**Hand-over note: slope mower for a solar park operator**

The customer runs solar parks and road banks. Its own crews do the mowing, and its own fitters mend the machines on site with hand tools. People on foot with brushcutters now do the steep ground. The customer wants them off the slope, so it needs a four-wheeled hybrid (petrol and electric) radio-controlled slope mower with an 800 mm cut. Plan on 300 machines a year.

What it has to do:

- Mow on slopes of up to 30 degrees, up, down and across, and stay put there when stopped.
- Drive at 3 km/h or more on the level.
- Cut at any height from 40 to 120 mm, set from the transmitter.
- Stop the blades from the transmitter with the engine still running, because crews cross gravel tracks all day.
- Mow for two hours on one filling.
- Obey from 100 m away. If the radio drops out, or someone presses a stop button on the machine, drive and blades must stop.

What it has to fit:

- Panel tables with lower edges 750 mm above the ground.
- A trailer bay 1,400 mm long and 1,250 mm wide, with a ramp rated for 300 kg.

Conditions and safety:

- Wet grass, dust, clippings and rain. Machines stand outdoors between jobs.
- The ground is rough, with molehills and stumps hidden in the grass. Hitting one must not end the day.
- Blade tips may not exceed 96.5 m/s, the limit for rotary mowers.
- Stones thrown by the blades must be stopped on all four sides, since there is glass next to the machine.

Parts that wear in the cutter and the wheel drives must be replaceable in the field without stripping the machine.

The designer's answer:

**What a 30 degree bank asks**

I estimate 226 kg. Adding up the pieces gives nearer 260 kg, so I size the drives for 260. Climbing takes 260 × 9.81 × 0.5 = 1,275 N, plus about 220 N of rolling drag in grass. On a 190 mm tyre radius that is 284 N m over four wheels. With the centre of gravity about 300 mm up and a wheelbase of 860, the downhill axle carries 70% of the load, so each downhill wheel needs 99 N m. Across the slope, a half track of 470 over 300 gives a tipping angle near 57 degrees.

**Where the cutter goes**

A cutter ahead of the wheels makes the machine too long: two 380 mm wheels nose to tail plus an 800 mm disc already come to 1,560 mm, against a 1,400 bay. The cutter therefore turns between the four wheels. The price is that the tyres run outside the cut, so passes must overlap and a strip stays uncut beside a fence.

**Getting the engine's power to the blades**

The engine gives 26 N m at 2,280 rpm, or 6.2 kW. An electric cutter would draw 260 A at 24 V. An engine fixed to the chassis would need a belt to a deck that moves 105 mm; over a 500 mm run that is 12 degrees out of line, and a wedge belt takes about half a degree. So the vertical-shaft engine stands on the deck, drives the cutter directly and rises with it.

An electromagnetic clutch-brake on the crankshaft's lower end stops the blades while the engine runs on. The governor is sealed at 2,280 rpm, which gives 0.4 m × 239 rad/s = 95.5 m/s at the tips.

Two blades of wear steel swing on alloy steel bushes, so a stump folds them back. Each pulls outward with 0.27 kg × 0.33 m × 239² = 5.1 kN, held by an M12 screw in a 10 mm S355 carrier: 61 MPa of shear in the screw and 43 MPa on the hole, far below yield.

**Four drives in the corners**

The deck passes under both end boxes and is 450 wide there. A motor in line with its gearbox would end about 140 mm from the centreline, inside the deck's 225. I turn the motors upright instead: each hypoid gearbox sits inside a side plate and its motor stands up into the box. A 600 W motor gives 1.91 N m; × 60 × 0.92 that is 105 N m, with 130 for short peaks. At 50 rpm the machine does 3.6 km/h.

Steering is by skidding. Turning on level ground asks 0.6 × 2,550 N × 0.43 / 0.94 × 0.19 / 2 = 66 N m a wheel.

Wheel loads stay off the gearbox's shaft and bearings. A 25 mm C45 axle runs in a sealed double-row taper bearing in its own flanged housing, and the gearbox's hollow shaft only turns it through a key. On rough ground two diagonal wheels can carry the whole machine, 1,275 N each. A skid turn then bends the axle with 0.6 × 1,275 × 0.19 + 1,275 × 0.07 = 235 N m, or 153 MPa. Normalised C45 of this thickness yields at about 305, but fatigue at the hub's keyway, and the bearing's tilt against the 0.04 mm play in the gearbox's shaft, are still to be worked out.

**Lifting 95 kg and keeping it level**

The deck with its engine weighs about 95 kg. It hangs on four links from four bell cranks, tied in pairs along each rail. Two posts in bronze bushes guide it. The lift needs most force at the bottom, where the short arms have only 46 mm of lever: about 1,160 N a side, against 675 N at the top. One actuator would have to pull 2,320 N and drive a cross shaft through the engine's space. Two self-locking 1,500 N actuators do it, and the control board keeps them level by their potentiometers.

Each actuator works through two springs, one either side of a trunnion. The deck can then rise 18 to 30 mm, depending on its height setting, when it strikes a molehill, while the screw stands still. At 13 mm of spring travel with the deck up, the springs press on the screw with 2 × 96 × 13 − 675 = 1,820 N, which is over its rated 1,500 but within its 2,000 N peak. Springs 10% too stiff would give 2,070, so their rate needs a limit or the actuator a higher peak.

With the deck up, the links lean 34 degrees and push it forward with some 630 N. The posts carry that.

**A frame without press tools**

At 300 a year, laser cutting, folding and MIG welding need no dedicated dies, only welding jigs. Boxes are 3 mm S235 between 6 mm S355 side plates; bends keep an inner radius of at least one thickness. Two 50 × 30 × 3 tubes join the boxes. There is no suspension, so on rough ground the machine can stand on two diagonal wheels. The rails then see 1,275 N × 0.47 / 0.714 × 0.325 = 273 N m, about 52 MPa, and paired knees lead it into the side plates. S235 bears that once, but the welds' fatigue must be calculated before release. Axles, pins and wheel hubs are turned from C45 and zinc-plated. The flaps, deck curtains and drive seals are cut from rubber sheet on steel-rule dies.

**Power, leads and the stop chain**

A belt drives a 28 V, 1,500 W alternator at twice engine speed, for 54 A. At full output it takes about 2 kW of the engine's 6.2, which the blades then lack. A full climb takes 1,490 W at the wheels, about 83 A with the losses in gears and motors, and two 12 V 20 Ah batteries give the difference. They sit in the front box; switchgear and control board sit in the rear one. Heavy leads run inside the rails. Five leads cross to the deck in a slack loop that is level at half lift.

The stop button is in series with all relay coils. Pressing it drops the contactor, closes the spring-applied wheel brakes, brakes the blades and earths the ignition. The receiver has a fail-safe for lost signal.

**Fuel on a slope**

The stainless tank holds 9.3 litres to the brim. A weighted strainer on a limp hose follows the fuel to the low end.

**Building it and mending it**

Weldments are coated first. Gearmotors go in from below and axles in their housings from outside, then the electrics and the lift. The deck is built up with its engine on the bench, the chassis is lowered over it, and the links are pinned. Flaps, lids, tank, guard and wheels follow; the guard comes after the tank because its hoop reaches round it.

In the field, a wheel bearing comes out with its axle and housing after the wheel, the hub and four M8 screws. The same screws hold the gearbox, so it must be propped from below meanwhile. The 140 mm clutch and the belt come down through a hatch under the deck. Each blade hangs on one screw.

**Against the brief**

- Cut of 800 mm: met. Height of 40 to 120: met, with 30 to 135.
- Slope of 30 degrees: 99 N m needed against 105 rated, a thin margin, and missed on rough ground: when an uphill wheel lifts, the one below it carries half the machine and needs 284 × 0.5 = 142 N m, over its 130 peak. Larger gearmotors are needed, with a peak of 142 × 300 / 260 = 164 N m, since they and the spikes may bring the machine to the ramp's 300 kg; their room, weight and current are to be worked out. Holding takes a grip of tan 30 = 0.58, more than rubber lugs can be trusted for on wet grass, so the wheels need steel spikes, which make turning heavier. Grip on wet grass, turning on the full slope, brake holding and engine oiling at that angle are to be tested.
- Speed: met on the level, 3.6 km/h.
- Blades stopped with the engine running: met by the clutch-brake; its stopping time is to be tested.
- Two hours: at 0.35 kg/kWh and full power the tank lasts about three. To be tested.
- Range of 100 m and stop on lost signal: to be tested. Stop button: the circuit stops drive and blades, but a welded contactor could leave the drive live, so a second cut-off is needed. The button's green head must be red (ISO 13850).
- Height of 750: met. The guard is 632 high, and the starter grip reaches about 640 with the deck up.
- Trailer bay: met, at 1,240 × 1,190 mm.
- Ramp of 300 kg: met so far on either estimate, but the larger gearmotors and the spikes must fit in the 40 kg left; the first machine gets weighed.
- Tip speed: met by a thin margin, 95.5 m/s. The control board earths the ignition above 2,300 rpm, which is 96.3 m/s. The governor's overshoot is to be measured.
- Stones: the deck is closed on all four sides, with steel skirts at the corners and between the wheels and a rubber curtain across each end. With the deck up they reach down to 130 mm, 5 mm below the blades at 135, and they go down with the blades. The flaps on the chassis stop 112 mm above the ground, too high for a low cut, and longer ones could bend inward as far as the blades. The curtains can't: their fingers hang 47 mm below a steel bar whose edge is 66 mm from the tips. Tall grass can still lift the front curtain, and a hard knock can bend a skirt toward the tips, which pass 48 mm inside the side skirts and only 17 mm inside the front corner ones; those need a stiffer lower edge. Thrown stones, and how the closed deck clears wet grass, are to be tested.
- Weather: boxes are sealed and their vents filtered; to be tested.
- Stumps: blades and deck both give way; to be tested.
- Field repair: met for blades, belt and clutch, and for wheel bearings swapped together with their axle and housing. A worn gearbox comes out from below with its motor, but the machine must be jacked up and the glued seal cut loose; to be tested.

Three more weak spots are mine. The starter grip stands about 8 mm above the guard, and 26 when the deck rises on its springs, so it is exposed in a rollover; the guard must go up or the grip down. The fuel cap stands 40 mm outside the tyre, where a post or a rollover could break it and spill petrol. A hoop of 32 mm steel tube therefore passes 50 mm outside it, welded to the guard in line with the cross tubes. Its middle bends at 4 × 313 N m / 0.614 m = 2,000 N, against 1,275 N for half the machine; a rollover is to be tested. The hoop leaves 256 mm uncut beside a fence on that side, and the tank comes off only after the guard. With no suspension, a wheel can lift on rough ground and lose its share of the drive.

Open points, still missing from the model below; they hold up its release:
- larger gearmotors and wheel spikes
- stiffer front corner skirts
- a limit on the lift springs' rate, or actuators with a higher peak
- a red stop button and a second cut-off
- a guard that covers the starter grip

design.py (build123d, millimetres) builds the pieces and their assembly, and ends with product, the parts list, where each made piece names the folder of its shop programs. Its other words: bodies: what moves as one, the first standing still; joins: how the copies of a body hold; joints: a tree, each at 0 in the pose drawn; loops: pins that close a linkage; couples: gears, screws, belts and cables; rolls: how it runs on the floor; springs: their two ends; cables: drawn only; order: each copy with the way it comes from, and how far; show: about six seconds of the product at work; along: threaded on before the wire is fixed; slings: cloth or cord fast to two bodies; yearly: how many are made in a year; spec: the ratings, loads, sizes and flows of such a product; drives: what moves each axis; tools: tool points with their payload. Part 1 of 5:

FILE: design.py
"""Four-wheel hybrid radio-controlled slope mower, 800 mm cut. The front is -y, the tank side +x."""

from math import acos, asin, atan2, cos, degrees, hypot, radians, sin, sqrt, tan

from build123d import *


# End boxes. In a box's own frame y runs outward from the bay and z up from its underside.
HALF_WIDTH, HALF_BAY, BOX_Z = 380, 325, 247
BOX_DEPTH, BOX_HEIGHT, RIM_FLANGE = 203, 201, 18
WALL, SIDE_PLATE, PLATE, THIN = 3, 6, 4, 2
HALF_INSIDE = HALF_WIDTH - SIDE_PLATE
SIDE_DROP, SIDE_CORNER = 117, 45
GUSSET_RUN, GUSSET_DROP = 84, 72
MOTOR_NOTCH, NOTCH_LAP, NOTCH_SEAL = (91, 160), 8, 3  # the gearbox stands in it, under a rubber seal
NUT_PAD, CLINCH = 22, {4: (5.4, 7.9, 2), 6: (8.7, 11, 4), 8: (10.5, 12.7, 5.5)}  # self-clinching nuts: hole, body and its height
KNEE, KNEE_SPACING = 80, 63  # two plates in the box's corner behind each rail end
GLAND_X, GLAND_Z = 358, 150
LOOM, LOOM_GLAND, LOOM_X, LOOM_Z = 22, 32, -115, 112  # the five leads to the deck
VENT_X, VENT_Z, VENT_WINDOW, VENT_FLANGE, VENT_SCREWS, VENT_PROUD, FAN_DEPTH = 190, 125, 92, 116, 104, 8, 32  # a filter fan and a filtered outlet in each box
SOCKET_AT, SOCKET_WINDOW, SOCKET_SCREWS = (124, 153), (24, 20), 42
FLAP_TOP, FLAP_HEIGHT, FLAP_THICK, FINGERS, SLIT = -2, 133, 5, 15, 1
STRIP_HEIGHT, STRIP_PITCH, BACKING_THICK = 41, 102, 6
SLITS_X, SLIT_TOP = [2 * HALF_WIDTH * k / FINGERS - HALF_WIDTH for k in range(1, FINGERS)], -STRIP_HEIGHT / 2 - 3

# Lids
LID_GAP, LID_TOP, LID_SHOULDER, LID_CHAMFER, LID_RETURN = 7.5, 269, 240, 85, 18
LID_BOTTOM = BOX_HEIGHT + LID_GAP
SEAL_WIDTH, SEAL_HEIGHT = 15, 11  # foam, squeezed 32% in the gap
HINGE_X, HINGE_LENGTH, HINGE_LEAF, LEAF_THICK, KNUCKLE, KNUCKLE_LENGTH, HINGE_PLAY = 280, 50, 19, 2, 8, 24, 1.6
HINGE_Y, HINGE_Z = BOX_DEPTH + 4.5, BOX_HEIGHT + LID_GAP / 2
LATCH_X, LATCH_Z, LATCH_STAND, LATCH_REACH = 270, 152, 5, 78
BUTTON_Y, BUTTON_HOLE, BUTTON_STROKE = 61, 22.5, 3  # hole for a 22 mm panel button, IEC 60947-5-1
LID_SLOPE = degrees(atan2(LID_TOP - LID_SHOULDER, LID_CHAMFER))
ANTENNA_DOWN = 28
STAY, STAY_KNOT, STAY_LOW, STAY_EYE, STAY_BOX, STAY_LID, LID_SWING = 4, 10, 170, 24, (50, 188), (110, 243), 100  # a cord holds each lid open

# Rails and guard
RAIL_WIDTH, RAIL_HEIGHT, RAIL_WALL, RAIL_X, RAIL_Z = 30, 50, 3, 357, 330
RAIL_IN, RAIL_OUT, RAIL_TOP = RAIL_X - RAIL_WIDTH / 2, RAIL_X + RAIL_WIDTH / 2, RAIL_Z + RAIL_HEIGHT / 2
RAIL_BORE, RAIL_UP, RAIL_LINER = (RAIL_WIDTH - 2 * RAIL_WALL, RAIL_HEIGHT - 2 * RAIL_WALL), RAIL_Z - BOX_Z, 2  # the rails open into the boxes and carry cables
GUARD_WIDTH, GUARD_DEPTH, GUARD_WALL, GUARD_CORNER = 30, 40, 2, 3
GUARD_TOP, ARCH_RADIUS, LEG_Y, LEG_BOTTOM, LEG_BEVEL = 632, 1790, 464, 375, 30
GUARD_X = HALF_WIDTH + WALL + GUARD_WIDTH / 2
FOOT_SIZE, FOOT_BOLTS, FOOT_Z = (108, 72), (82, 50), 396
CROSS_TUBE, CROSS_TUBE_Y = 32, 307
HOOP_OUT, HOOP_BEND = 227, 100  # leaves 28 for fingers round the fuel cap
WELD_VENT = 3  # in each closed tube of the guard
ARCH_MIDDLE = ARCH_RADIUS - GUARD_DEPTH / 2
CROSS_TUBE_Z = GUARD_TOP - ARCH_RADIUS + sqrt(ARCH_MIDDLE**2 - CROSS_TUBE_Y**2)
MITRE_OUTER = sqrt(ARCH_RADIUS**2 - (LEG_Y + GUARD_DEPTH / 2) ** 2) - ARCH_RADIUS
MITRE_INNER = sqrt((ARCH_RADIUS - GUARD_DEPTH) ** 2 - (LEG_Y - GUARD_DEPTH / 2) ** 2) - ARCH_RADIUS
MITRE_DROP, MITRE = (MITRE_OUTER + MITRE_INNER) / 2, degrees(atan2(MITRE_OUTER - MITRE_INNER, GUARD_DEPTH))
LEG_LENGTH = GUARD_TOP + MITRE_DROP - LEG_BOTTOM

# Wheels and their drives. Along an axle, sizes count outward from the side plate's outer face.
HALF_BASE, HALF_TRACK, TYRE_RADIUS, LUG_ROWS = 430, 470, 190, 28
RIM_SEAT, RIM_LIP, RIM_HALF = 76.2, 88, 53  # 6 inch bead seat
AXLE_Y, AXLE_Z = HALF_BASE - HALF_BAY, TYRE_RADIUS - BOX_Z
GEAR_WIDTH, GEAR_CENTRES, GEAR_BOLTS, GEAR_PILOT, GEAR_HUB, GEAR_FLANGE = 85, 50, 85, 70, 92, 100  # size 050 helical-hypoid gearbox
GEAR_LENGTH, GEAR_HEIGHT, GEAR_NECK, PILOT_PLAY = 144, 120, 56, 0.04  # both spigots are h8 in a bored H7 hole
GEAR_X, GEAR_RATIO = HALF_INSIDE - GEAR_WIDTH / 2, 60
MOTOR_FRAME, MOTOR_PILOT, MOTOR_SCREWS, MOTOR_LENGTH, BRAKE_LENGTH, MOTOR_SHAFT = 80, 70, 64, 115, 34, 14
AXLE, AXLE_PLAY, COLLAR, COLLAR_THICK = 25, 0.04, 32, 3
BEARING_OUTSIDE, BEARING_WIDTH, OUTER_FIT, INNER_FIT = 52, 37, 0.04, 0.01  # a car's double-row tapered wheel bearing, whose play is set for seats P7 and k5
KEY_WIDTH, KEY_HEIGHT, KEY_DEPTH, KEY_ROOF = 8, 7, 4, 15.8  # DIN 6885 for a 25 shaft
AXLE_START, BEARING_AT = GEAR_X - HALF_WIDTH - GEAR_HUB / 2, 1  # the bearing locates the axle; the gearbox's hollow shaft floats on its key
BEARING_END = BEARING_AT + BEARING_WIDTH
HOUSING_LENGTH, HOUSING_BODY, HOUSING_FLANGE, HOUSING_FLANGE_THICK = 49, 64, 104, 8
CIRCLIP_GROOVE, CIRCLIP_SLOT, LIP_SEAL_AT, LIP_SEAL_WIDTH = 55, 2.15, 41.5, 7  # DIN 472 and DIN 3760 for a 52 bore
HUB_AT, HUB_SKIRT, HUB_BODY, HUB_FLANGE, HUB_FLANGE_THICK, HUB_BOSS = 51, 8, 74, 118, 10, 60
HUB_FACE, HUB_END, HUB_WASHER, AXLE_END, RIM_DISC, WHEEL_BOLTS = 78, 85, 6, 113, 4, 96
KEYWAYS = [(-48, 63), (67, 28)]  # middle and length

# Deck lift: four like bell cranks, tied in pairs
PIVOT_Y, PIVOT_Z, CRANK_SPACING, LIFT_X = 295, 340, 456, 324
SHORT_ARM, SHORT_LEAN, LONG_ARM, LONG_DROOP, LINK_LENGTH = 100, 20, 133, 2, 108
CRANK_BAR, CRANK_BOSS, LINK_WIDTH, LINK_THICK, TIE_WIDTH, STACK_GAP = 26, 40, 26, 6, 44, 0.5
PIN, PIN_PLAY, PIN_HEAD, CLIP_GROOVE, CLIP_THICK, CLIP_PLAY = 10, 0.08, 15, 8, 1, 0.8
CRANK_HUB, CRANK_HUB_LENGTH, CRANK_BUSH, CRANK_JOURNAL = 28, 30, 22, 18
PIVOT_HEAD, PIVOT_HEAD_HEIGHT, PIVOT_SHANK, PIVOT_THREAD = 22, 7, 50, 22
CRUSH_SLEEVE, SLEEVE_CHAMFER = 20, 23  # takes the whole pull of the pivot nut
CHEEK_OFFSET = LINK_THICK / 2 + STACK_GAP + PLATE / 2
TIE_OFFSET = CHEEK_OFFSET + STACK_GAP + PLATE
LINK_GRIP, TIE_GRIP, POST_GRIP = 2 * CHEEK_OFFSET + PLATE, 2 * TIE_OFFSET + PLATE, 44
SHORT_TIP = (-SHORT_ARM * sin(radians(SHORT_LEAN)), SHORT_ARM * cos(radians(SHORT_LEAN)))
LONG_TIP = (-LONG_ARM * cos(radians(LONG_DROOP)), -LONG_ARM * sin(radians(LONG_DROOP)))
DECK_Z, LUG_HEIGHT, LUG_WIDTH, LIFT_TRAVEL = 216, 30, 40, 105
LINK_LEAN = degrees(acos((PIVOT_Z + LONG_TIP[1] - DECK_Z - LUG_HEIGHT) / LINK_LENGTH))
LUG_AHEAD = LONG_TIP[0] + LINK_LENGTH * sin(radians(LINK_LEAN))
PIVOTS = [PIVOT_Y - CRANK_SPACING, PIVOT_Y]
ACTUATOR_X, ACTUATOR_Y, ACTUATOR_Z, TRUNNION_BEHIND = 358, 194, 407, 101
TRUNNION_Y, TRUNNION_Z = PIVOTS[0] + SHORT_TIP[0] + TRUNNION_BEHIND, PIVOT_Z + SHORT_TIP[1]
ACTUATOR_REACH = hypot(ACTUATOR_Y - TRUNNION_Y, TRUNNION_Z - ACTUATOR_Z)
ACTUATOR_TILT = degrees(atan2(TRUNNION_Z - ACTUATOR_Z, ACTUATOR_Y - TRUNNION_Y))
ACTUATOR_TUBE, ACTUATOR_NOSE, ACTUATOR_ROD, ACTUATOR_EYE, ACTUATOR_STROKE = 34, 164, 20, 179, 54
COUPLER, COUPLER_AT, COUPLER_LENGTH, COUPLER_BORE, PUSH_ROD = 32, 167, 39, 26, 20
TRUNNION, TRUNNION_FLATS, TRUNNION_LENGTH, TRUNNION_STUD = 38, 20, 40, 14
RED_SPRING, RED_WIRE, RED_COILS, RED_FREE = 33, 6, 7, 82  # 96 N/mm
OVERLOAD_LENGTH = round(ACTUATOR_REACH - TRUNNION_FLATS / 2 - COUPLER_AT - COUPLER_LENGTH, 2)
CARRYING_LENGTH = 66.5  # the same spring, pressed 670 N harder by the deck's weight
SEAT_FLATS, SEAT_FLANGE, SEAT_BARREL = 30, 6, 12  # the barrel reaches into the loose spring and takes 11 of thread before the pack is squeezed
PUSH_SHOULDER, PUSH_THREAD = COUPLER_LENGTH + OVERLOAD_LENGTH + TRUNNION_FLATS + CARRYING_LENGTH - SEAT_BARREL, 35
PUSH_RELIEF = PUSH_SHOULDER + 2.5
FLOAT_IN, FLOAT_OUT = 13, 6  # the trunnion's travel between the red springs, which lets the deck rise 18 and sink 8 from any setting
BRACKET_BACK, BRACKET_WIDTH, BRACKET_EAR = 48, 35, 10
POST_X, POST, POST_PLAY, POST_TOP, POST_PIN_Z = 273, 25, 0.5, 525, 513
POST_FOOT, POST_FOOT_THICK, POST_BOLTS, POST_SPIGOT = 74, 8, 52, 20
GUIDE_WIDTH, GUIDE_ROOT, GUIDE_NOSE, GUIDE_HEIGHT, GUIDE_SLEEVE, GUIDE_BUSH, BUSH_FLANGE = 70, 100, 33, 43, 42, 32, 3
BUSH_LAND, BUSH_RELIEF = 8, 3  # either side of its land the bore is wider across the machine, so one skirt can rise 33 without wedging the posts
POST_SPRING, POST_WIRE, POST_COILS, POST_FREE, POST_WASHER = 35, 2.1, 11, 170, 4
POST_SPRING_Z = RAIL_TOP + BUSH_FLANGE
POST_SPRING_LENGTH = POST_PIN_Z - PIN / 2 - POST_WASHER - POST_SPRING_Z

# Deck, engine and cutter. The engine's own frame has its origin on the crankshaft at the mounting face.
WING_X, WING_Y, NOTCH_X, NOTCH_Y, MOUTH_X, MOUTH_Y = 452, 222, 372, 232, 225, 505
DECK_EDGE = [(WING_X, WING_Y), (NOTCH_X, NOTCH_Y), (MOUTH_X, NOTCH_X + NOTCH_Y - MOUTH_X), (MOUTH_X, MOUTH_Y)]
SKIRT_HEIGHT, SKIRT_SNIPE = 82, 35
CURTAIN_Y, CURTAIN_WIDTH, CURTAIN_BAR, CURTAIN_FINGERS = 465, 440, 35, 8  # the fingers are too short to reach the blades
DECK_HOLE, STAY_NOTCH, HATCH, HATCH_BOLTS, HATCH_HOLE = 150, (34, 106), (190, 232), 144, 96  # clutch and belt come out below
STIFFENER, STIFFENER_LENGTH, STIFFENER_Y = (40, 20), 700, 145
ENGINE_Y, ENGINE_Z, ENGINE_BOLTS, ENGINE_PILOT, ENGINE_PLATE = -10, 310, 144, 70, 6
BEARER_X, BEARER_FLANGE, BEARER_LENGTH, BEARER_BOLTS = 90, 46, 250, (236, 180)
BEARER_HEIGHT = ENGINE_Z - ENGINE_PLATE - DECK_Z
CRANKSHAFT, CRANK_KEY, CRANK_SHOULDER, CRANK_END = 25.4, 6.35, -8, -80  # 1 inch shaft, 1/4 inch key, 7/16-20 thread
BELT_Z, BELT_TOP, BELT_DEPTH, BELT_ANGLE, GROOVE_DEPTH = -23, 9.7, 8, 36, 11  # SPZ grooves, ISO 4183
ENGINE_PULLEY, ENGINE_GROOVE, GENERATOR_PULLEY, GENERATOR_GROOVE, PULLEY_RIM, PULLEY_END = 129, 38, 67, 34, 20, -33  # datum diameters 125 and 63
GENERATOR_Y, GENERATOR_EARS, GENERATOR_SHAFT, GENERATOR_KEY = 225, 160, 17, 5
SLACK_OFF, TAKE_UP = 24, 20  # the generator's travel; ISO 155 asks 24 and 15
LOOM_Y, LOOM_RISE, CLIP_BAND, CLIP_SCREW, LOOM_POST = 157, 101, 2, 24, 30  # the loom's clip stands level with its gland at half lift
CLUTCH_END, CLUTCH_FACE, CLUTCH_STAY, STAY_END, CUTTER_BOLTS, CLUTCH_PLUG_Z, LEAD_HOLE = -88, -65, 88, -40.5, 65, -45, 25
COVER_HALF, COVER_HEIGHT, COVER_FOOT, COVER_BASE, COVER_TOP, COVER_BOLTS = 170, 284, 32, (153, 262), (141, 302), (175, 245)
CUT_WIDTH, BLADE_Z, BLADE_THICK, BLADE_WIDTH, BLADE_PIVOT, BLADE_BEVEL, BLADE_LAND = 800, 135, 5, 56, 280, 30, 0.5
CARRIER_THICK, CARRIER_MIDDLE, CARRIER_END, HOLDER, HOLDER_BORE, HOLDER_SPIGOT = 10, 110, 64, 88, 34, 42
BLADE_BUSH, BLADE_BUSH_FLANGE, BLADE_BUSH_HEAD, BLADE_FLOAT = 24, 38, 4, 0.5
CARRIER_Z = BLADE_Z + BLADE_THICK + BLADE_FLOAT
HOLDER_LENGTH = ENGINE_Z + CLUTCH_END - CARRIER_Z - CARRIER_THICK
SHROUD = [(136, -84, 84, 146, 238, 20), (122, -112, 112, 146, 248, 22), (90, -130, 130, 146, 252, 24), (45, -136, 136, 144, 254, 26), (0, -141, 132, 142, 255, 30),
          (-50, -145, 119, 138, 255, 38), (-100, -148, 112, 127, 253, 48), (-145, -147, 108, 121, 248, 54), (-190, -143, 105, 119, 237, 52), (-228, -137, 101, 118, 219, 44),
          (-254, -130, 96, 117, 197, 34), (-269, -121, 89, 117, 177, 24)]  # y, from x, to x, from z, to z, radius of the shoulders
SHROUD_LIP, RECOIL_Z, RECOIL_HEIGHT, RECOIL_FLANGE, RECOIL_BASE, RECOIL_CROWN = 124, 260, 47, 114, 108, 93
STARTER_AT, FILLER_AT, AIR_BOX_AT, AIR_BOX, MUFFLER_AT, MUFFLER = (-152, -40), (-157, 68), (166, -152, 132), (88, 196, 94), (-122, -208, 24), (76, 156, 78)
PUMP_AT, LIFTING_EYE, STARTER_BOLTS = (158, 50, 232), (-148.2, -128, 138), [(-14, 112), (-78, 112)]

# Tank
TANK_X, TANK_Z, TANK, TANK_LENGTH, TANK_WALL, TANK_RECESS = 468, 476, 160, 490, 1.5, 4
NECK, NECK_BORE, NECK_LEAN, NECK_FROM, NECK_LENGTH, NECK_THREAD = 48, 40, 35, 72, 56, 16
PIPE, PIPE_WALL, PIPE_Y, PIPE_TOP, PIPE_RUN, PIPE_BEND, PIPE_FOOT, PIPE_BEAD, HOSE = 8, 1, 97, 100, 80, 16, 40, (9.6, 3), 13.5  # SAE J1231 beads
CLUNK, CLUNK_Y = (22, 26), -190  # a weighted strainer on a limp hose slides to the tank's low end
SHELF_Z, SHELF_FROM, SHELF_TO, SHELF_OUT, SHELF_ROUND, SHELF_GUSSET_Y = 433, 253, 458, 514, 76, 402
TANK_BOLT_Y, TANK_BOLTS, TAB_WIDTH, TAB_LEG = 277, 58, 84, 18

# Electrics, in their box's frame
BATTERY, BATTERY_AT, BATTERY_GAP = (181, 77, 167), (-30, 102), 2  # 12 V 20 Ah
STRAP_WIDTH, STRAP_FOOT, STRAP_BOLTS, STRAP_BEND, TRAY_LIP = 60, 28, 218, 4, 22
PAD, PAD_LENGTH, PAD_CORNER, PAD_SQUEEZE = 10, 160, 3, 3.5
PANEL_HALF, PANEL_DEPTH, PANEL_RISE, PANEL_FOOT, PANEL_Y, PANEL_BOLTS = 252, 156, 19, 22, 102, (530, 120)
PANEL_THICK = 3  # stiff enough not to ring at the engine's speed
PANEL_TOP = WALL + PANEL_RISE
CONTROLLER, CONTROLLER_SCREWS, CONTROLLER_AT = (150, 110, 52), (138, 80), [(185, 102), (-172, 0)]
BOARD, BOARD_CORNER, BOARD_THICK, BOARD_PITCH, STANDOFF = (170, 120), 3, 1.6, (80, 110), 10
BOARD_HOLES = [(i * BOARD_PITCH[0], j * BOARD_PITCH[1] / 2) for j in (-1, 1) for i in (-1, 0, 1)]
TERMINAL_Y, TERMINAL_PITCH, TERMINAL_HEIGHT = 53, 5.08, 12  # coded plugs, pushed in from above
TERMINALS = {"right lift": (-60, -1), "left lift": (-29, -1), "engine": (14, -1), "clutch": (31, -1), "contactor": (46, -1), "supply": (65, -1), "stop": (20, 1), "fan": (-20, 1)}  # x, and which long edge
HEADERS = {"front controller": (-70, 8), "rear controller": (-70, 30), "receiver": (66, 36)}
CONTACTOR_AT, BREAKER_AT, RECEIVER_AT, BUS_AT, BRANCH_AT = (112, -40), (196, -33), (204, 46), (238, 0), (140, 32)
FUSE_AT, EQUALISER_AT = (-215, 90), (-215, 160)
CONTACTOR_SCREWS, BREAKER_SCREWS, RECEIVER_SCREWS, BUS_SCREWS, FUSE_SCREWS, EQUALISER_SCREWS, UNIT_FOOT = 62, 78, 44, 116, 76, 74, 4
FUSE_WAYS, BREAKER_POLES = (-28, 0, 28), (-13, 13)
TRANSMITTER_AT, TRANSMITTER_TURN, TRANSMITTER_DEPTH, GIMBAL_AT, GIMBAL = (49, -392), 32, 48, (48, 94), 47
DISPLAY, DISPLAY_Z = (92, 38), 33

# Metric fasteners: across flats, bolt head, plain nut, clearance hole, pitch
METRIC = {3: (5.5, 2, 2.4, 3.4, 0.5), 4: (7, 2.8, 3.2, 4.5, 0.7), 6: (10, 4, 5.2, 6.6, 1), 8: (13, 5.3, 6.8, 9, 1.25), 10: (16, 6.4, 8.4, 11, 1.5), 12: (18, 7.5, 10.8, 13, 1.75), 16: (24, 10, 14.8, 17.5, 2)}
CLEAR = {d: row[3] for d, row in METRIC.items()}
UP = (Align.CENTER, Align.CENTER, Align.MIN)
DOWN = (Align.CENTER, Align.CENTER, Align.MAX)
SIGNS = (-1, 1)


def grid(size, centre=(0, 0)):
    """The four corners of a rectangle."""
    return [(centre[0] + i * size[0] / 2, centre[1] + j * size[1] / 2) for j in SIGNS for i in SIGNS]


def circle(diameter, count, start=0):
    """Points evenly round a pitch circle."""
    return [(diameter / 2 * cos(radians(start + 360 * k / count)), diameter / 2 * sin(radians(start + 360 * k / count))) for k in range(count)]


def pair(spacing, centre=(0, 0)):
    """Two points, one behind the other in y."""
    return [(centre[0], centre[1] + s * spacing / 2) for s in SIGNS]


def outline(points, rounds=None, plane=Plane.XY):
    """A polygon; rounds gives a radius to corners by their index."""
    area = sum(a[0] * b[1] - a[1] * b[0] for a, b in zip(points, [*points[1:], points[0]]))
    with BuildSketch(plane) as sketch:
        Polygon(*(points if area > 0 else points[::-1]), align=None)
        for index, radius in (rounds or {}).items():
            fillet(sketch.vertices().sort_by_distance((*points[index], 0))[0], radius)
    return sketch.sketch


def half_section(points, rounds=None):
    """Radius and height, to be revolved about z."""
    return outline(points, rounds, Plane.XZ)


def folded(path, thickness, plane=Plane.XY, radius=None):
    """The section of a folded sheet that lies to the left of path; the inner bend radius is one thickness unless given."""
    radius = radius or thickness
    ways = [(Vector(b) - Vector(a)).normalized() for a, b in zip(path, path[1:])]
    lefts = [Vector(-w.Y, w.X) for w in ways]
    other = [Vector(p) + (a + b) * (thickness / (1 + a.dot(b))) for p, a, b in zip(path, [lefts[0], *lefts], [*lefts, lefts[-1]])]
    rounds = {}
    for k, (a, b) in enumerate(zip(ways, ways[1:]), 1):
        turns_left = a.cross(b).Z > 0
        rounds[k], rounds[2 * len(path) - 1 - k] = radius + thickness * turns_left, radius + thickness * (not turns_left)
    return outline([*path, *((p.X, p.Y) for p in reversed(other))], rounds, plane)


def hat(half, height, foot):
    """The inner path of a hat section, with the sheet above its feet."""
    return [(-half - foot, 0), (-half, 0), (-half, height), (half, height), (half, 0), (half + foot, 0)]


def hollow_section(width, height, wall, corner, plane=Plane.XY):
    with BuildSketch(plane) as sketch:
        RectangleRounded(width, height, corner)
        RectangleRounded(width - 2 * wall, height - 2 * wall, corner - wall, mode=Mode.SUBTRACT)
    return sketch.sketch


def ring_section(bore, outside, length, lead=0.0):
    """A plain ring from z = 0, with its edges broken by lead."""
    r, s = bore / 2, outside / 2
    if not lead:
        return half_section([(r, 0), (s, 0), (s, length), (r, length)])
    return half_section([(r + lead, 0), (s - lead, 0), (s, lead), (s, length - lead), (s - lead, length), (r + lead, length), (r, length - lead), (r, lead)])


# ---------------------------------------------------------------- chassis

STRIP_BOLTS = [((k - 3.5) * STRIP_PITCH, 10 if k in (0, 7) else 6) for k in range(8)]
FLOOR_NUTS = {
    "front": [*((p, 4) for p in grid(CONTROLLER_SCREWS, CONTROLLER_AT[0])), *((p, 4) for p in pair(FUSE_SCREWS, FUSE_AT)),
              *(((EQUALISER_AT[0] + s * EQUALISER_SCREWS / 2, EQUALISER_AT[1]), 4) for s in SIGNS),
              *(((BATTERY_AT[0] + s * STRAP_BOLTS / 2, BATTERY_AT[1]), 6) for s in SIGNS)],
    "rear": [(p, 6) for p in grid(PANEL_BOLTS, (0, PANEL_Y))]}


def vent_windows(plane):
    """For the fan and the outlet, each with four screws."""
    with BuildSketch(plane) as windows:
        with Locations(*[(s * VENT_X, VENT_Z) for s in SIGNS]):
            RectangleRounded(VENT_WINDOW, VENT_WINDOW, 4)
            with GridLocations(VENT_SCREWS, VENT_SCREWS, 2, 2):
                Circle(3 / 2)
    return windows.sketch


def box_pan(end):
    """Floor, bay wall and rim flange of a box, in one folded sheet."""
    with BuildPart() as pan:
        extrude(folded([(RIM_FLANGE, BOX_HEIGHT), (0, BOX_HEIGHT), (0, 0), (BOX_DEPTH - WALL, 0)], WALL, Plane.YZ), HALF_INSIDE, both=True)
        with BuildSketch():
            with Locations(*[(s * HALF_INSIDE, BOX_DEPTH - WALL) for s in SIGNS]):
                RectangleRounded(2 * MOTOR_NOTCH[0], 2 * MOTOR_NOTCH[1], 3)
            for point, thread in FLOOR_NUTS[end]:
                with Locations(point):
                    Circle(CLINCH[thread][0] / 2)
        extrude(amount=WALL, mode=Mode.SUBTRACT)
        with BuildSketch(Plane.XZ):
            with Locations(*[(s * RAIL_X, RAIL_UP) for s in SIGNS]):
                RectangleRounded(*RAIL_BORE, 1)
            if end == "rear":
                with Locations(*[(s * GLAND_X, GLAND_Z) for s in SIGNS]):
                    Circle(12.4 / 2)
                with Locations((LOOM_X, LOOM_Z)):
                    Circle((LOOM_GLAND + 0.5) / 2)
        extrude(amount=-WALL, mode=Mode.SUBTRACT)
        if end == "front":
            extrude(vent_windows(Plane.XZ), -WALL, mode=Mode.SUBTRACT)
    return pan.part


def make_front_pan():
    return box_pan("front")


def make_rear_pan():
    return box_pan("rear")


SOCKET_TAPS = [(SOCKET_AT[0] + s * SOCKET_SCREWS / 2, SOCKET_AT[1]) for s in SIGNS]


def end_wall(end):
    with BuildPart() as wall:
        extrude(folded([(BOX_DEPTH, 0), (BOX_DEPTH, BOX_HEIGHT), (BOX_DEPTH - RIM_FLANGE, BOX_HEIGHT)], WALL, Plane.YZ), HALF_INSIDE, both=True)
        if end == "front":
            with BuildSketch(Plane.XZ.offset(-BOX_DEPTH)):
                with Locations(SOCKET_AT):
                    RectangleRounded(*SOCKET_WINDOW, 2)
                with Locations(*SOCKET_TAPS):
                    Circle(3 / 2)
            extrude(amount=WALL, mode=Mode.SUBTRACT)
        else:
            extrude(vent_windows(Plane.XZ.offset(-BOX_DEPTH)), WALL, mode=Mode.SUBTRACT)
    return wall.part


def make_front_wall():
    return end_wall("front")


def make_rear_wall():
    return end_wall("rear")


GUARD_TAPS = grid(FOOT_BOLTS, (LEG_Y - HALF_BAY, FOOT_Z - BOX_Z))


def make_side_plate():
    with BuildPart() as plate:
        corners = [(0, BOX_HEIGHT), (0, -GUSSET_DROP), (SIDE_CORNER, -SIDE_DROP), (BOX_DEPTH - SIDE_CORNER, -SIDE_DROP), (BOX_DEPTH, -GUSSET_DROP), (BOX_DEPTH, BOX_HEIGHT)]
        extrude(outline(corners, {2: 20, 3: 20, 4: 20}), SIDE_PLATE / 2, both=True)
        with Locations((AXLE_Y, AXLE_Z)):
            Hole(GEAR_PILOT / 2)
            with Locations(*circle(GEAR_BOLTS, 4, 45)):
                Hole(CLEAR[8] / 2)
        with Locations(*GUARD_TAPS):
            Hole(10 / 2)
    return plate.part


def make_nut_pad():
    """Welded behind a 6 mm plate and tapped with it, for 10 mm of M10 thread."""
    with BuildPart() as pad:
        with BuildSketch():
            RectangleRounded(NUT_PAD, NUT_PAD, 2)
        extrude(amount=-PLATE)
        Hole(10 / 2)
    return pad.part


def make_box_gusset():
    with BuildPart() as gusset:
        extrude(outline([(0, 0), (-GUSSET_RUN, 0), (-GUSSET_RUN, -4), (-4, -GUSSET_DROP), (0, -GUSSET_DROP)]), WALL / 2, both=True)
    return gusset.part


def make_rail_knee():
    """Leads a rail's racking moment from the bay wall into the side plate. Its origin is in the corner between them."""
    with BuildPart() as knee:
        extrude(outline([(-6, 0), (-KNEE, 0), (-KNEE, 8), (-8, KNEE), (0, KNEE), (0, 6)]), WALL / 2, both=True)
    return knee.part


NECK_AT = (GEAR_X - HALF_INSIDE, AXLE_Y + GEAR_CENTRES - BOX_DEPTH + WALL)
SEAL_CORNERS = [(0, 0), (-MOTOR_NOTCH[0] - NOTCH_LAP, 0), (-MOTOR_NOTCH[0] - NOTCH_LAP, -MOTOR_NOTCH[1] - NOTCH_LAP), (0, -MOTOR_NOTCH[1] - NOTCH_LAP),
                *((x, NECK_AT[1] + s * GEAR_NECK / 2) for x, s in ((0, -1), (NECK_AT[0] - GEAR_NECK / 2, -1), (NECK_AT[0] - GEAR_NECK / 2, 1), (0, 1)))]
SEAL_ROUNDS = dict.fromkeys((2, 5, 6), NOTCH_LAP)


def make_drive_seal():
    """Bedded in sealant on the floor and on the gearbox, it shuts the gap between them. Its origin is in the box's outer corner."""
    with BuildPart() as seal:
        extrude(outline(SEAL_CORNERS, SEAL_ROUNDS), NOTCH_SEAL / 2, both=True)
    return seal.part


def make_backing_bar():
    with BuildPart() as bar:
        with Locations((0, -FLAP_TOP / 2)):
            Box(2 * HALF_INSIDE, STRIP_HEIGHT - FLAP_TOP, BACKING_THICK, align=DOWN)
        for x, thread in STRIP_BOLTS:
            with Locations((x, 0)):
                Hole(thread / 2)
    return bar.part


def make_flap():
    with BuildPart() as flap:
        with BuildSketch():
            with Locations((0, STRIP_HEIGHT / 2)):
                Rectangle(2 * HALF_WIDTH, FLAP_HEIGHT, align=(Align.CENTER, Align.MAX))
            with Locations(*[(x, SLIT_TOP) for x in SLITS_X]):
                Rectangle(SLIT, FLAP_HEIGHT, align=(Align.CENTER, Align.MAX), mode=Mode.SUBTRACT)
        extrude(amount=FLAP_THICK)
        for x, thread in STRIP_BOLTS:
            with Locations((x, 0)):
                Hole(CLEAR[thread] / 2)
    return flap.part


def make_clamp_strip():
    with BuildPart() as strip:
        with BuildSketch():
            RectangleRounded(2 * HALF_WIDTH, STRIP_HEIGHT, 2)
        extrude(amount=WALL)
        for x, thread in STRIP_BOLTS:
            with Locations((x, 0)):
                Hole(CLEAR[thread] / 2)
    return strip.part


def make_rail():
    with BuildPart() as rail:
        extrude(hollow_section(RAIL_WIDTH, RAIL_HEIGHT, RAIL_WALL, 4, Plane.XZ), HALF_BAY, both=True)
        with Locations(*[Plane((s * RAIL_WIDTH / 2, y, PIVOT_Z - RAIL_Z), z_dir=(s, 0, 0)) for y in PIVOTS for s in SIGNS]):  # chamfered for welds that are dressed flush
            CounterSinkHole(CRUSH_SLEEVE / 2, SLEEVE_CHAMFER / 2, 2 * RAIL_WALL, 90)
    return rail.part


def make_crush_sleeve():
    with BuildPart() as sleeve:
        revolve(ring_section(12.2, CRUSH_SLEEVE - 0.1, RAIL_WIDTH, 0.3), Axis.Z)
    return sleeve.part


def make_guide_plate():
    """Its origin is on the post, and +x points to the rail."""
    reach, half = RAIL_IN - POST_X, GUIDE_WIDTH / 2
    with BuildPart() as plate:
        side = [(reach, GUIDE_ROOT / 2), (reach - 4, GUIDE_ROOT / 2), (reach - 24, half), (-GUIDE_NOSE, half)]
        extrude(outline([*side, *((x, -y) for x, y in reversed(side))], {2: 20, 3: 14, 4: 14, 5: 20}), PLATE / 2, both=True)
        Hole((GUIDE_SLEEVE + 0.3) / 2)
    return plate.part


WEB_PATH, WEB_BEND = [(x, s * (GUIDE_WIDTH / 2 - 1)) for x, s in ((RAIL_IN - POST_X, 1), (1 - GUIDE_NOSE, 1), (1 - GUIDE_NOSE, -1), (RAIL_IN - POST_X, -1))], 10


def make_guide_web():
    with BuildPart() as web:
        extrude(folded(WEB_PATH, WALL, radius=WEB_BEND), GUIDE_HEIGHT / 2 - PLATE, both=True)
    return web.part


def make_guide_sleeve():
    with BuildPart() as sleeve:
        revolve(ring_section(GUIDE_BUSH, GUIDE_SLEEVE, RAIL_HEIGHT, 0.5), Axis.Z)
    return sleeve.part


def make_guide_bush():
    seat, bore, flange = (GUIDE_BUSH + 0.08) / 2, POST / 2, GUIDE_SLEEVE / 2 - 1
    with BuildPart() as bush:
        revolve(half_section([(bore + 0.5, BUSH_FLANGE), (flange - 0.5, BUSH_FLANGE), (flange, BUSH_FLANGE - 0.5), (flange, 0), (seat, 0), (seat, 1 - RAIL_HEIGHT), (seat - 0.5, -RAIL_HEIGHT),
                              (bore + 1, -RAIL_HEIGHT), (bore, 1 - RAIL_HEIGHT), (bore, BUSH_FLANGE - 0.5)]), Axis.Z)
        for s in SIGNS:
            with BuildSketch(Plane.XY.offset((BUSH_FLANGE - RAIL_HEIGHT + s * BUSH_LAND) / 2)):
                SlotCenterToCenter(BUSH_RELIEF, POST)
            extrude(amount=s * RAIL_HEIGHT, mode=Mode.SUBTRACT)
        with Locations((flange - 1, 0, 0)):  # this flat is set along the rail
            Box(2, GUIDE_SLEEVE, BUSH_FLANGE, align=(Align.MIN, Align.CENTER, Align.MIN), mode=Mode.SUBTRACT)
    return bush.part


def make_bracket_cheek():
    """Its origin is on the actuator's rear pin."""
    foot, front = RAIL_TOP - ACTUATOR_Z, BRACKET_BACK - BRACKET_WIDTH
    with BuildPart() as cheek:
        corners = [(BRACKET_BACK, foot), (BRACKET_BACK, BRACKET_EAR), (-BRACKET_EAR, BRACKET_EAR), (-BRACKET_EAR, -BRACKET_EAR), (front, -BRACKET_EAR), (front, foot)]
        extrude(outline(corners, {1: 4, 2: BRACKET_EAR - 1, 3: BRACKET_EAR - 1, 4: 3}), PLATE / 2, both=True)
        Hole(PIN / 2)
    return cheek.part


def make_bracket_web():
    with BuildPart() as web:
        Box(TIE_GRIP - 2 * PLATE, ACTUATOR_Z - RAIL_TOP + BRACKET_EAR - 4, PLATE, align=(Align.CENTER, Align.MIN, Align.CENTER))
    return web.part


def make_tank_shelf():
    """Its origin is at the side plate, abreast of the tank's middle."""
    out, leg, foot = SHELF_OUT - HALF_WIDTH, LEG_Y - GUARD_DEPTH / 2 - 2, LEG_Y - FOOT_SIZE[0] / 2 - 3
    with BuildPart() as shelf:
        corners = [(18, SHELF_FROM), (out - 3, SHELF_FROM), (out, SHELF_TO), (GUARD_WIDTH + 8, leg), (6, leg), (6, foot), (0, foot), (0, HALF_BAY)]
        extrude(outline(corners, {0: 3, 1: 3, 2: SHELF_ROUND}), PLATE / 2, both=True)
        with Locations(*[(TANK_X - HALF_WIDTH + s * TANK_BOLTS / 2, TANK_BOLT_Y) for s in SIGNS]):
            Hole(CLEAR[8] / 2)
    return shelf.part


def make_shelf_gusset():
    with BuildPart() as gusset:
        extrude(outline([(0, 0), (62, 0), (44, -46), (0, -58)], {2: 6}), PLATE / 2, both=True)
    return gusset.part


# ---------------------------------------------------------------- lids and guard

LID_PATH = [(BOX_DEPTH, LID_BOTTOM), (BOX_DEPTH, LID_SHOULDER), (BOX_DEPTH - LID_CHAMFER, LID_TOP), (0, LID_TOP), (0, LID_BOTTOM)]
ANTENNA_SEAT = Pos(0, BOX_DEPTH - LID_CHAMFER, LID_TOP) * Rot(-LID_SLOPE, 0, 0) * Pos(0, ANTENNA_DOWN, 0)


def lid(end):
    with BuildPart() as sheet:
        extrude(folded([(BOX_DEPTH - LID_RETURN, LID_BOTTOM), *LID_PATH, (LID_RETURN, LID_BOTTOM)], THIN, Plane.YZ), HALF_WIDTH - THIN, both=True)
        if end == "rear":
            with Locations((0, BUTTON_Y, LID_TOP)):
                Hole(BUTTON_HOLE / 2, 2 * THIN)
            with Locations(ANTENNA_SEAT):
                Hole(12.4 / 2, 2 * THIN)
    return sheet.part


def make_front_lid():
    return lid("front")


def make_rear_lid():
    return lid("rear")


def make_lid_end():
    with BuildPart() as end:
        extrude(outline(LID_PATH, dict.fromkeys(range(5), 2 * THIN)), THIN / 2, both=True)
    return end.part


def make_lid_sill():
    """Joins the lid's two returns into a flat frame for the seal."""
    with BuildPart() as sill:
        Box(LID_RETURN, BOX_DEPTH - 2 * LID_RETURN, THIN, align=UP)
    return sill.part


def make_stay_eye():
    """Its root is at x = STAY_EYE."""
    with BuildPart() as eye:
        with BuildSketch():
            Circle(STAY_EYE / 2)
            Rectangle(STAY_EYE, STAY_EYE, align=(Align.MIN, Align.CENTER))
        extrude(amount=WALL)
        Hole((STAY + 1) / 2)
    return eye.part


STAY_SPAN = Vector(SIDE_PLATE - THIN, STAY_LID[0] - STAY_BOX[0])


def make_lid_stay():
    """A cord with a knot behind each eye, hanging slack in the shut box; x runs from the box's eye toward the lid's."""
    span, knots = STAY_SPAN.length, [(0, STAY_BOX[1] - STAY_KNOT / 2), (STAY_SPAN.length, STAY_LID[1] + WALL + STAY_KNOT / 2)]
    crest = STAY_BOX[1] + 25
    with BuildPart() as cord:
        with BuildLine(Plane.XZ) as path:
            Line(knots[0], (0, crest))
            ThreePointArc((0, crest), (span / 6, crest + span / 6), (span / 3, crest))
            Line((span / 3, crest), (span / 3, STAY_LOW))
            ThreePointArc((span / 3, STAY_LOW), (2 * span / 3, STAY_LOW - span / 3), (span, STAY_LOW))
            Line((span, STAY_LOW), knots[1])
        with BuildSketch(Plane.XY.offset(knots[0][1])):
            Circle(STAY / 2)
        sweep(path=path.line)
        with Locations(*[(x, 0, z) for x, z in knots]):
            Cylinder(STAY_KNOT / 2, STAY_KNOT)
    return cord.part


def make_guard_arch():
    """Rolled tube with mitred ends; its origin is on its crown, with x along it."""
    with BuildPart() as arch:
        section = hollow_section(GUARD_DEPTH, GUARD_WIDTH, GUARD_WALL, GUARD_CORNER, Plane((0, 0, -GUARD_DEPTH / 2), x_dir=(0, 0, 1), z_dir=(1, 0, 0)))
        centre = Axis((0, 0, -ARCH_RADIUS), (0, 1, 0))
        revolve(section.rotate(centre, -20), centre, 40)
        for s in SIGNS:
            split(bisect_by=Plane((s * LEG_Y, 0, MITRE_DROP), z_dir=(-s * sin(radians(MITRE)), 0, cos(radians(MITRE)))))
    return arch.part


def guard_leg(hand):
    """Upright along z, with +x away from the box; the mitre rises toward hand * y."""
    with BuildPart() as leg:
        extrude(hollow_section(GUARD_WIDTH, GUARD_DEPTH, GUARD_WALL, GUARD_CORNER, Plane.XY.offset(-GUARD_DEPTH)), LEG_LENGTH + 2 * GUARD_DEPTH)
        split(bisect_by=Plane((0, 0, LEG_LENGTH), z_dir=(0, hand * sin(radians(MITRE)), -cos(radians(MITRE)))))
        split(bisect_by=Plane((0, 0, 0), z_dir=(-sin(radians(LEG_BEVEL)), 0, cos(radians(LEG_BEVEL)))))
    return leg.part


def make_right_hand_leg():
    return guard_leg(1)


def make_left_hand_leg():
    return guard_leg(-1)


def make_leg_cap():
    with BuildPart() as cap:
        with BuildSketch():
            RectangleRounded(GUARD_WIDTH / cos(radians(LEG_BEVEL)) - 1, GUARD_DEPTH - 1, GUARD_CORNER)
        extrude(amount=-THIN)
        Hole(WELD_VENT / 2)
    return cap.part


def make_guard_foot():
    with BuildPart() as foot:
        with BuildSketch():
            RectangleRounded(*FOOT_SIZE, 8)
        extrude(amount=WALL)
        with Locations(*grid(FOOT_BOLTS)):
            Hole(CLEAR[10] / 2)
    return foot.part


def make_cross_tube():
    with BuildPart() as tube:
        with BuildSketch(Plane.YZ):
            Circle(CROSS_TUBE / 2)
            Circle(CROSS_TUBE / 2 - GUARD_WALL, mode=Mode.SUBTRACT)
        extrude(amount=GUARD_X - GUARD_WIDTH / 2, both=True)
        Cylinder(WELD_VENT / 2, CROSS_TUBE, align=DOWN, mode=Mode.SUBTRACT)
    return tube.part


def make_tank_hoop():
    """Passes outside tank and cap, with its ends in line with the cross tubes."""
    with BuildPart() as hoop:
        with BuildLine() as path:
            FilletPolyline((0, -CROSS_TUBE_Y), (HOOP_OUT, -CROSS_TUBE_Y), (HOOP_OUT, CROSS_TUBE_Y), (0, CROSS_TUBE_Y), radius=HOOP_BEND)
        with BuildSketch(Plane((0, -CROSS_TUBE_Y, 0), x_dir=(0, 1, 0), z_dir=(1, 0, 0))):
            Circle(CROSS_TUBE / 2)
            Circle(CROSS_TUBE / 2 - GUARD_WALL, mode=Mode.SUBTRACT)
        sweep(path=path.line)
        with Locations((HOOP_OUT, 0, 0)):
            Cylinder(WELD_VENT / 2, CROSS_TUBE, align=DOWN, mode=Mode.SUBTRACT)
    return hoop.part




def make_bearing_housing():
    pilot, flange, body, seat, groove = (GEAR_PILOT - PILOT_PLAY) / 2, HOUSING_FLANGE / 2, HOUSING_BODY / 2, (BEARING_OUTSIDE - OUTER_FIT) / 2, CIRCLIP_GROOVE / 2
    with BuildPart() as housing:
        revolve(half_section([(23, -3), (pilot - 0.5, -3), (pilot, -2.5), (pilot, 0), (flange - 0.5, 0), (flange, 0.5), (flange, HOUSING_FLANGE_THICK - 0.5), (flange - 0.5, HOUSING_FLANGE_THICK),
                              (body, HOUSING_FLANGE_THICK), (body, HOUSING_LENGTH - 1), (body - 1, HOUSING_LENGTH), (seat + 0.6, HOUSING_LENGTH), (seat, HOUSING_LENGTH - 1),
                              (seat, BEARING_END + CIRCLIP_SLOT), (groove, BEARING_END + CIRCLIP_SLOT), (groove, BEARING_END), (seat, BEARING_END), (seat, BEARING_AT), (23, BEARING_AT)]), Axis.Z)
        with Locations(*circle(GEAR_BOLTS, 4, 45)):
            Hole(CLEAR[8] / 2)
    return housing.part


def make_axle():
    """The hub nut clamps hub, spacer and the bearing's inner rings against its collar."""
    slip, seat, collar, neck, back = (AXLE - AXLE_PLAY) / 2, (AXLE + INNER_FIT) / 2, COLLAR / 2, HUB_END - 1, BEARING_AT - COLLAR_THICK
    with BuildPart() as axle:
        revolve(half_section([(0, AXLE_START), (slip - 1, AXLE_START), (slip, AXLE_START + 1), (slip, back), (collar - 0.5, back), (collar, back + 0.5), (collar, BEARING_AT), (seat, BEARING_AT),
                              (seat, BEARING_END - 1), (slip, BEARING_END), (slip, neck - 1), (slip - 1, neck), (6.5, neck), (6.5, neck + 3), (8, neck + 3), (8, AXLE_END - 1.5), (6.5, AXLE_END), (0, AXLE_END)]), Axis.Z)
        with BuildSketch(Plane((AXLE / 2 - KEY_DEPTH, 0, 0), x_dir=(0, 0, 1), z_dir=(1, 0, 0))):
            for middle, length in KEYWAYS:
                with Locations((middle, 0)):
                    SlotOverall(length, KEY_WIDTH)
        extrude(amount=KEY_HEIGHT, mode=Mode.SUBTRACT)
    return axle.part


def make_bearing_spacer():
    """Between bearing and hub; the lip seal runs on it."""
    with BuildPart() as spacer:
        revolve(ring_section(AXLE + 0.2, COLLAR, HUB_AT - BEARING_END, 0.8), Axis.Z)
    return spacer.part


def make_hub():
    """Its skirt overhangs the housing and keeps grass off the seal."""
    back, bore, body, flange, boss, skirt = HUB_AT - HUB_SKIRT, AXLE / 2, HUB_BODY / 2, HUB_FLANGE / 2, (HUB_BOSS - 0.3) / 2, HOUSING_BODY / 2 + 1.5
    with BuildPart() as hub:
        revolve(half_section([(skirt, back), (body - 0.5, back), (body, back + 0.5), (body, HUB_FACE - HUB_FLANGE_THICK), (flange - 1, HUB_FACE - HUB_FLANGE_THICK), (flange, HUB_FACE - HUB_FLANGE_THICK + 1),
                              (flange, HUB_FACE - 1), (flange - 1, HUB_FACE), (boss, HUB_FACE), (boss, HUB_END - 1), (boss - 1, HUB_END), (bore + 0.5, HUB_END), (bore, HUB_END - 0.5),
                              (bore, HUB_AT + 1), (bore + 1, HUB_AT), (skirt, HUB_AT)]), Axis.Z)
        with Locations(*circle(WHEEL_BOLTS, 3)):
            Hole(10 / 2)
        Box(KEY_ROOF, KEY_WIDTH, 2 * HUB_END, align=(Align.MIN, Align.CENTER, Align.CENTER), mode=Mode.SUBTRACT)
    return hub.part


# ---------------------------------------------------------------- deck lift


def make_crank_plate():
    with BuildPart() as plate:
        with BuildSketch() as sketch:
            Polygon((0, 0), SHORT_TIP, LONG_TIP, align=None)
            window = offset(sketch.sketch, -CRANK_BAR / 2, mode=Mode.PRIVATE)
            offset(amount=CRANK_BAR / 2)
            Circle(CRANK_BOSS / 2)
        extrude(amount=PLATE / 2, both=True)
        extrude(window.face().fillet_2d(4, window.vertices()), PLATE, both=True, mode=Mode.SUBTRACT)
        Hole((CRANK_HUB + 0.3) / 2)
        with Locations(SHORT_TIP, LONG_TIP):
            Hole(PIN / 2)
    return plate.part


def make_crank_hub():
    with BuildPart() as hub:
        revolve(ring_section(CRANK_BUSH, CRANK_HUB, CRANK_HUB_LENGTH, 0.5), Axis.Z)
    return hub.part


def make_pivot_pin():
    """Shoulder bolt from hexagon bar; z = 0 is its shoulder."""
    journal, under = (CRANK_JOURNAL - 0.06) / 2, -CRANK_HUB_LENGTH - 2 * STACK_GAP
    top, flat, corner = under - PIVOT_HEAD_HEIGHT, PIVOT_HEAD / 2, PIVOT_HEAD * 0.6
    with BuildPart() as pin:
        revolve(half_section([(0, top), (flat - 0.5, top), (corner, top + (corner - flat + 0.5) * tan(radians(30))), (corner, under), (journal, under), (journal, -0.5), (journal - 0.5, 0), (6, 0),
                              (6, PIVOT_SHANK - 1.2), (4.8, PIVOT_SHANK), (0, PIVOT_SHANK)]), Axis.Z)
        with BuildSketch():
            RegularPolygon(flat, 6, major_radius=False)
        extrude(amount=2 * PIVOT_SHANK, both=True, mode=Mode.INTERSECT)
    return pin.part


def make_tie_bar():
    """Its origin is on the front pin."""
    with BuildPart() as bar:
        with BuildSketch():
            with Locations((CRANK_SPACING / 2, 0)):
                SlotCenterToCenter(CRANK_SPACING, TIE_WIDTH)
        extrude(amount=PLATE / 2, both=True)
        with Locations((0, 0), (CRANK_SPACING, 0)):
            Hole(PIN / 2)
        with Locations((TRUNNION_BEHIND, 0)):
            Hole(TRUNNION_STUD / 2)
    return bar.part


def make_hanger_link():
    with BuildPart() as link:
        with BuildSketch():
            with Locations((LINK_LENGTH / 2, 0)):
                SlotCenterToCenter(LINK_LENGTH, LINK_WIDTH)
        extrude(amount=LINK_THICK / 2, both=True)
        with Locations((0, 0), (LINK_LENGTH, 0)):
            Hole(PIN / 2)
    return link.part


def clevis_pin(grip):
    """Head below z = 0, and a groove for a DIN 6799 clip beyond the grip."""
    r, head, groove, clip = (PIN - PIN_PLAY) / 2, PIN_HEAD / 2, CLIP_GROOVE / 2, grip + CLIP_PLAY
    with BuildPart() as pin:
        revolve(half_section([(0, -2.5), (head - 0.5, -2.5), (head, -2), (head, 0), (r, 0), (r, clip), (groove, clip), (groove, clip + CLIP_THICK + 0.05), (r, clip + CLIP_THICK + 0.05),
                              (r, clip + 3), (r - 0.7, clip + 3.7), (0, clip + 3.7)]), Axis.Z)
    return pin.part


def make_link_pin():
    return clevis_pin(LINK_GRIP)


def make_tie_pin():
    return clevis_pin(TIE_GRIP)


def make_post_pin():
    return clevis_pin(POST_GRIP)

def make_push_rod():
    """Its socket, at z = 0, takes the actuator's rod."""
    socket, body, rod, end = ACTUATOR_ROD / 2 + 0.1, COUPLER / 2, PUSH_ROD / 2, PUSH_SHOULDER + PUSH_THREAD
    with BuildPart() as push:
        revolve(half_section([(0, COUPLER_BORE), (socket, COUPLER_BORE), (socket, 0.5), (socket + 0.5, 0), (body - 0.5, 0), (body, 0.5), (body, COUPLER_LENGTH), (rod, COUPLER_LENGTH),
                              (rod, PUSH_SHOULDER - 0.5), (rod - 0.5, PUSH_SHOULDER), (6, PUSH_SHOULDER), (6, PUSH_RELIEF), (4.75, PUSH_RELIEF), (4.75, PUSH_RELIEF + 3),
                              (6, PUSH_RELIEF + 3), (6, end - 1.2), (4.8, end), (0, end)]), Axis.Z)
        with Locations((0, 0, ACTUATOR_EYE - COUPLER_AT)):
            Cylinder(6 / 2, COUPLER, rotation=(0, -90, 0), align=UP, mode=Mode.SUBTRACT)
            Cylinder(CLEAR[6] / 2, COUPLER, rotation=(0, 90, 0), align=UP, mode=Mode.SUBTRACT)
    return push.part


def make_spring_seat():
    """A nut from hexagon bar that draws the springs together until its barrel, at z = 0, meets the rod's shoulder."""
    barrel, flat, corner, top = PUSH_ROD / 2, SEAT_FLATS / 2, SEAT_FLATS * 0.6, SEAT_BARREL + SEAT_FLANGE
    with BuildPart() as seat:
        revolve(half_section([(6, 0), (barrel - 1, 0), (barrel, 1), (barrel, SEAT_BARREL), (corner, SEAT_BARREL), (corner, top - (corner - flat + 0.5) * tan(radians(30))), (flat - 0.5, top), (6, top)]), Axis.Z)
        with BuildSketch():
            RegularPolygon(flat, 6, major_radius=False)
        extrude(amount=top, mode=Mode.INTERSECT)
    return seat.part


TRUNNION_SHOULDER = ACTUATOR_X - LIFT_X - TIE_GRIP / 2 - STACK_GAP
TRUNNION_CLIP = TRUNNION_SHOULDER + TIE_GRIP + 2 * STACK_GAP


def make_trunnion():
    """The push rod passes along x; the stud points along z into the tie bars."""
    r, stud, back = TRUNNION / 2, (TRUNNION_STUD - PIN_PLAY) / 2, TRUNNION_SHOULDER - TRUNNION_LENGTH
    with BuildPart() as block:
        revolve(half_section([(0, back), (r - 2, back), (r, back + 2), (r, TRUNNION_SHOULDER - 0.5), (r - 0.5, TRUNNION_SHOULDER), (stud, TRUNNION_SHOULDER), (stud, TRUNNION_CLIP), (6, TRUNNION_CLIP),
                              (6, TRUNNION_CLIP + 1.35), (stud, TRUNNION_CLIP + 1.35), (stud, TRUNNION_CLIP + 3.5), (stud - 0.8, TRUNNION_CLIP + 4.3), (0, TRUNNION_CLIP + 4.3)]), Axis.Z)
        Box(TRUNNION_FLATS, 2 * TRUNNION, 4 * TRUNNION_LENGTH, mode=Mode.INTERSECT)
        Cylinder((PUSH_ROD + 0.5) / 2, TRUNNION, rotation=(0, 90, 0), mode=Mode.SUBTRACT)
    return block.part


def coil(outside, wire, length):
    with BuildPart() as spring:
        revolve(ring_section(outside - 2 * wire, outside, length), Axis.Z)
    return spring.part


def make_overload_spring():
    return coil(RED_SPRING, RED_WIRE, OVERLOAD_LENGTH)


def make_carrying_spring():
    return coil(RED_SPRING, RED_WIRE, CARRYING_LENGTH)


def make_post_spring():
    return coil(POST_SPRING, POST_WIRE, POST_SPRING_LENGTH)


def make_post():
    """z = 0 is the deck's top."""
    r, spigot, top = (POST - POST_PLAY) / 2, (POST_SPIGOT - 0.1) / 2, POST_TOP - DECK_Z
    with BuildPart() as post:
        revolve(half_section([(0, 2), (spigot - 1, 2), (spigot, 3), (spigot, POST_FOOT_THICK), (r, POST_FOOT_THICK), (r, top - 1.5), (r - 1.5, top), (0, top)]), Axis.Z)
        with Locations(Plane((0, 0, POST_PIN_Z - DECK_Z), z_dir=(0, 1, 0))):
            Hole(PIN / 2)
    return post.part


def make_post_foot():
    with BuildPart() as foot:
        revolve(ring_section(POST_SPIGOT, POST_FOOT, POST_FOOT_THICK, 0.5), Axis.Z)
        with Locations(*circle(POST_BOLTS, 4)):
            Hole(CLEAR[8] / 2)
    return foot.part


# ---------------------------------------------------------------- deck and cutter

COVER_FEET = [(s * (COVER_HALF + COVER_FOOT / 2 + 1), y) for s in SIGNS for y in COVER_BOLTS]
POST_FEET = [(s * POST_X + x, y) for s in SIGNS for x, y in circle(POST_BOLTS, 4)]
HATCH_NUTS = grid((HATCH_BOLTS, HATCH_BOLTS), (0, ENGINE_Y))
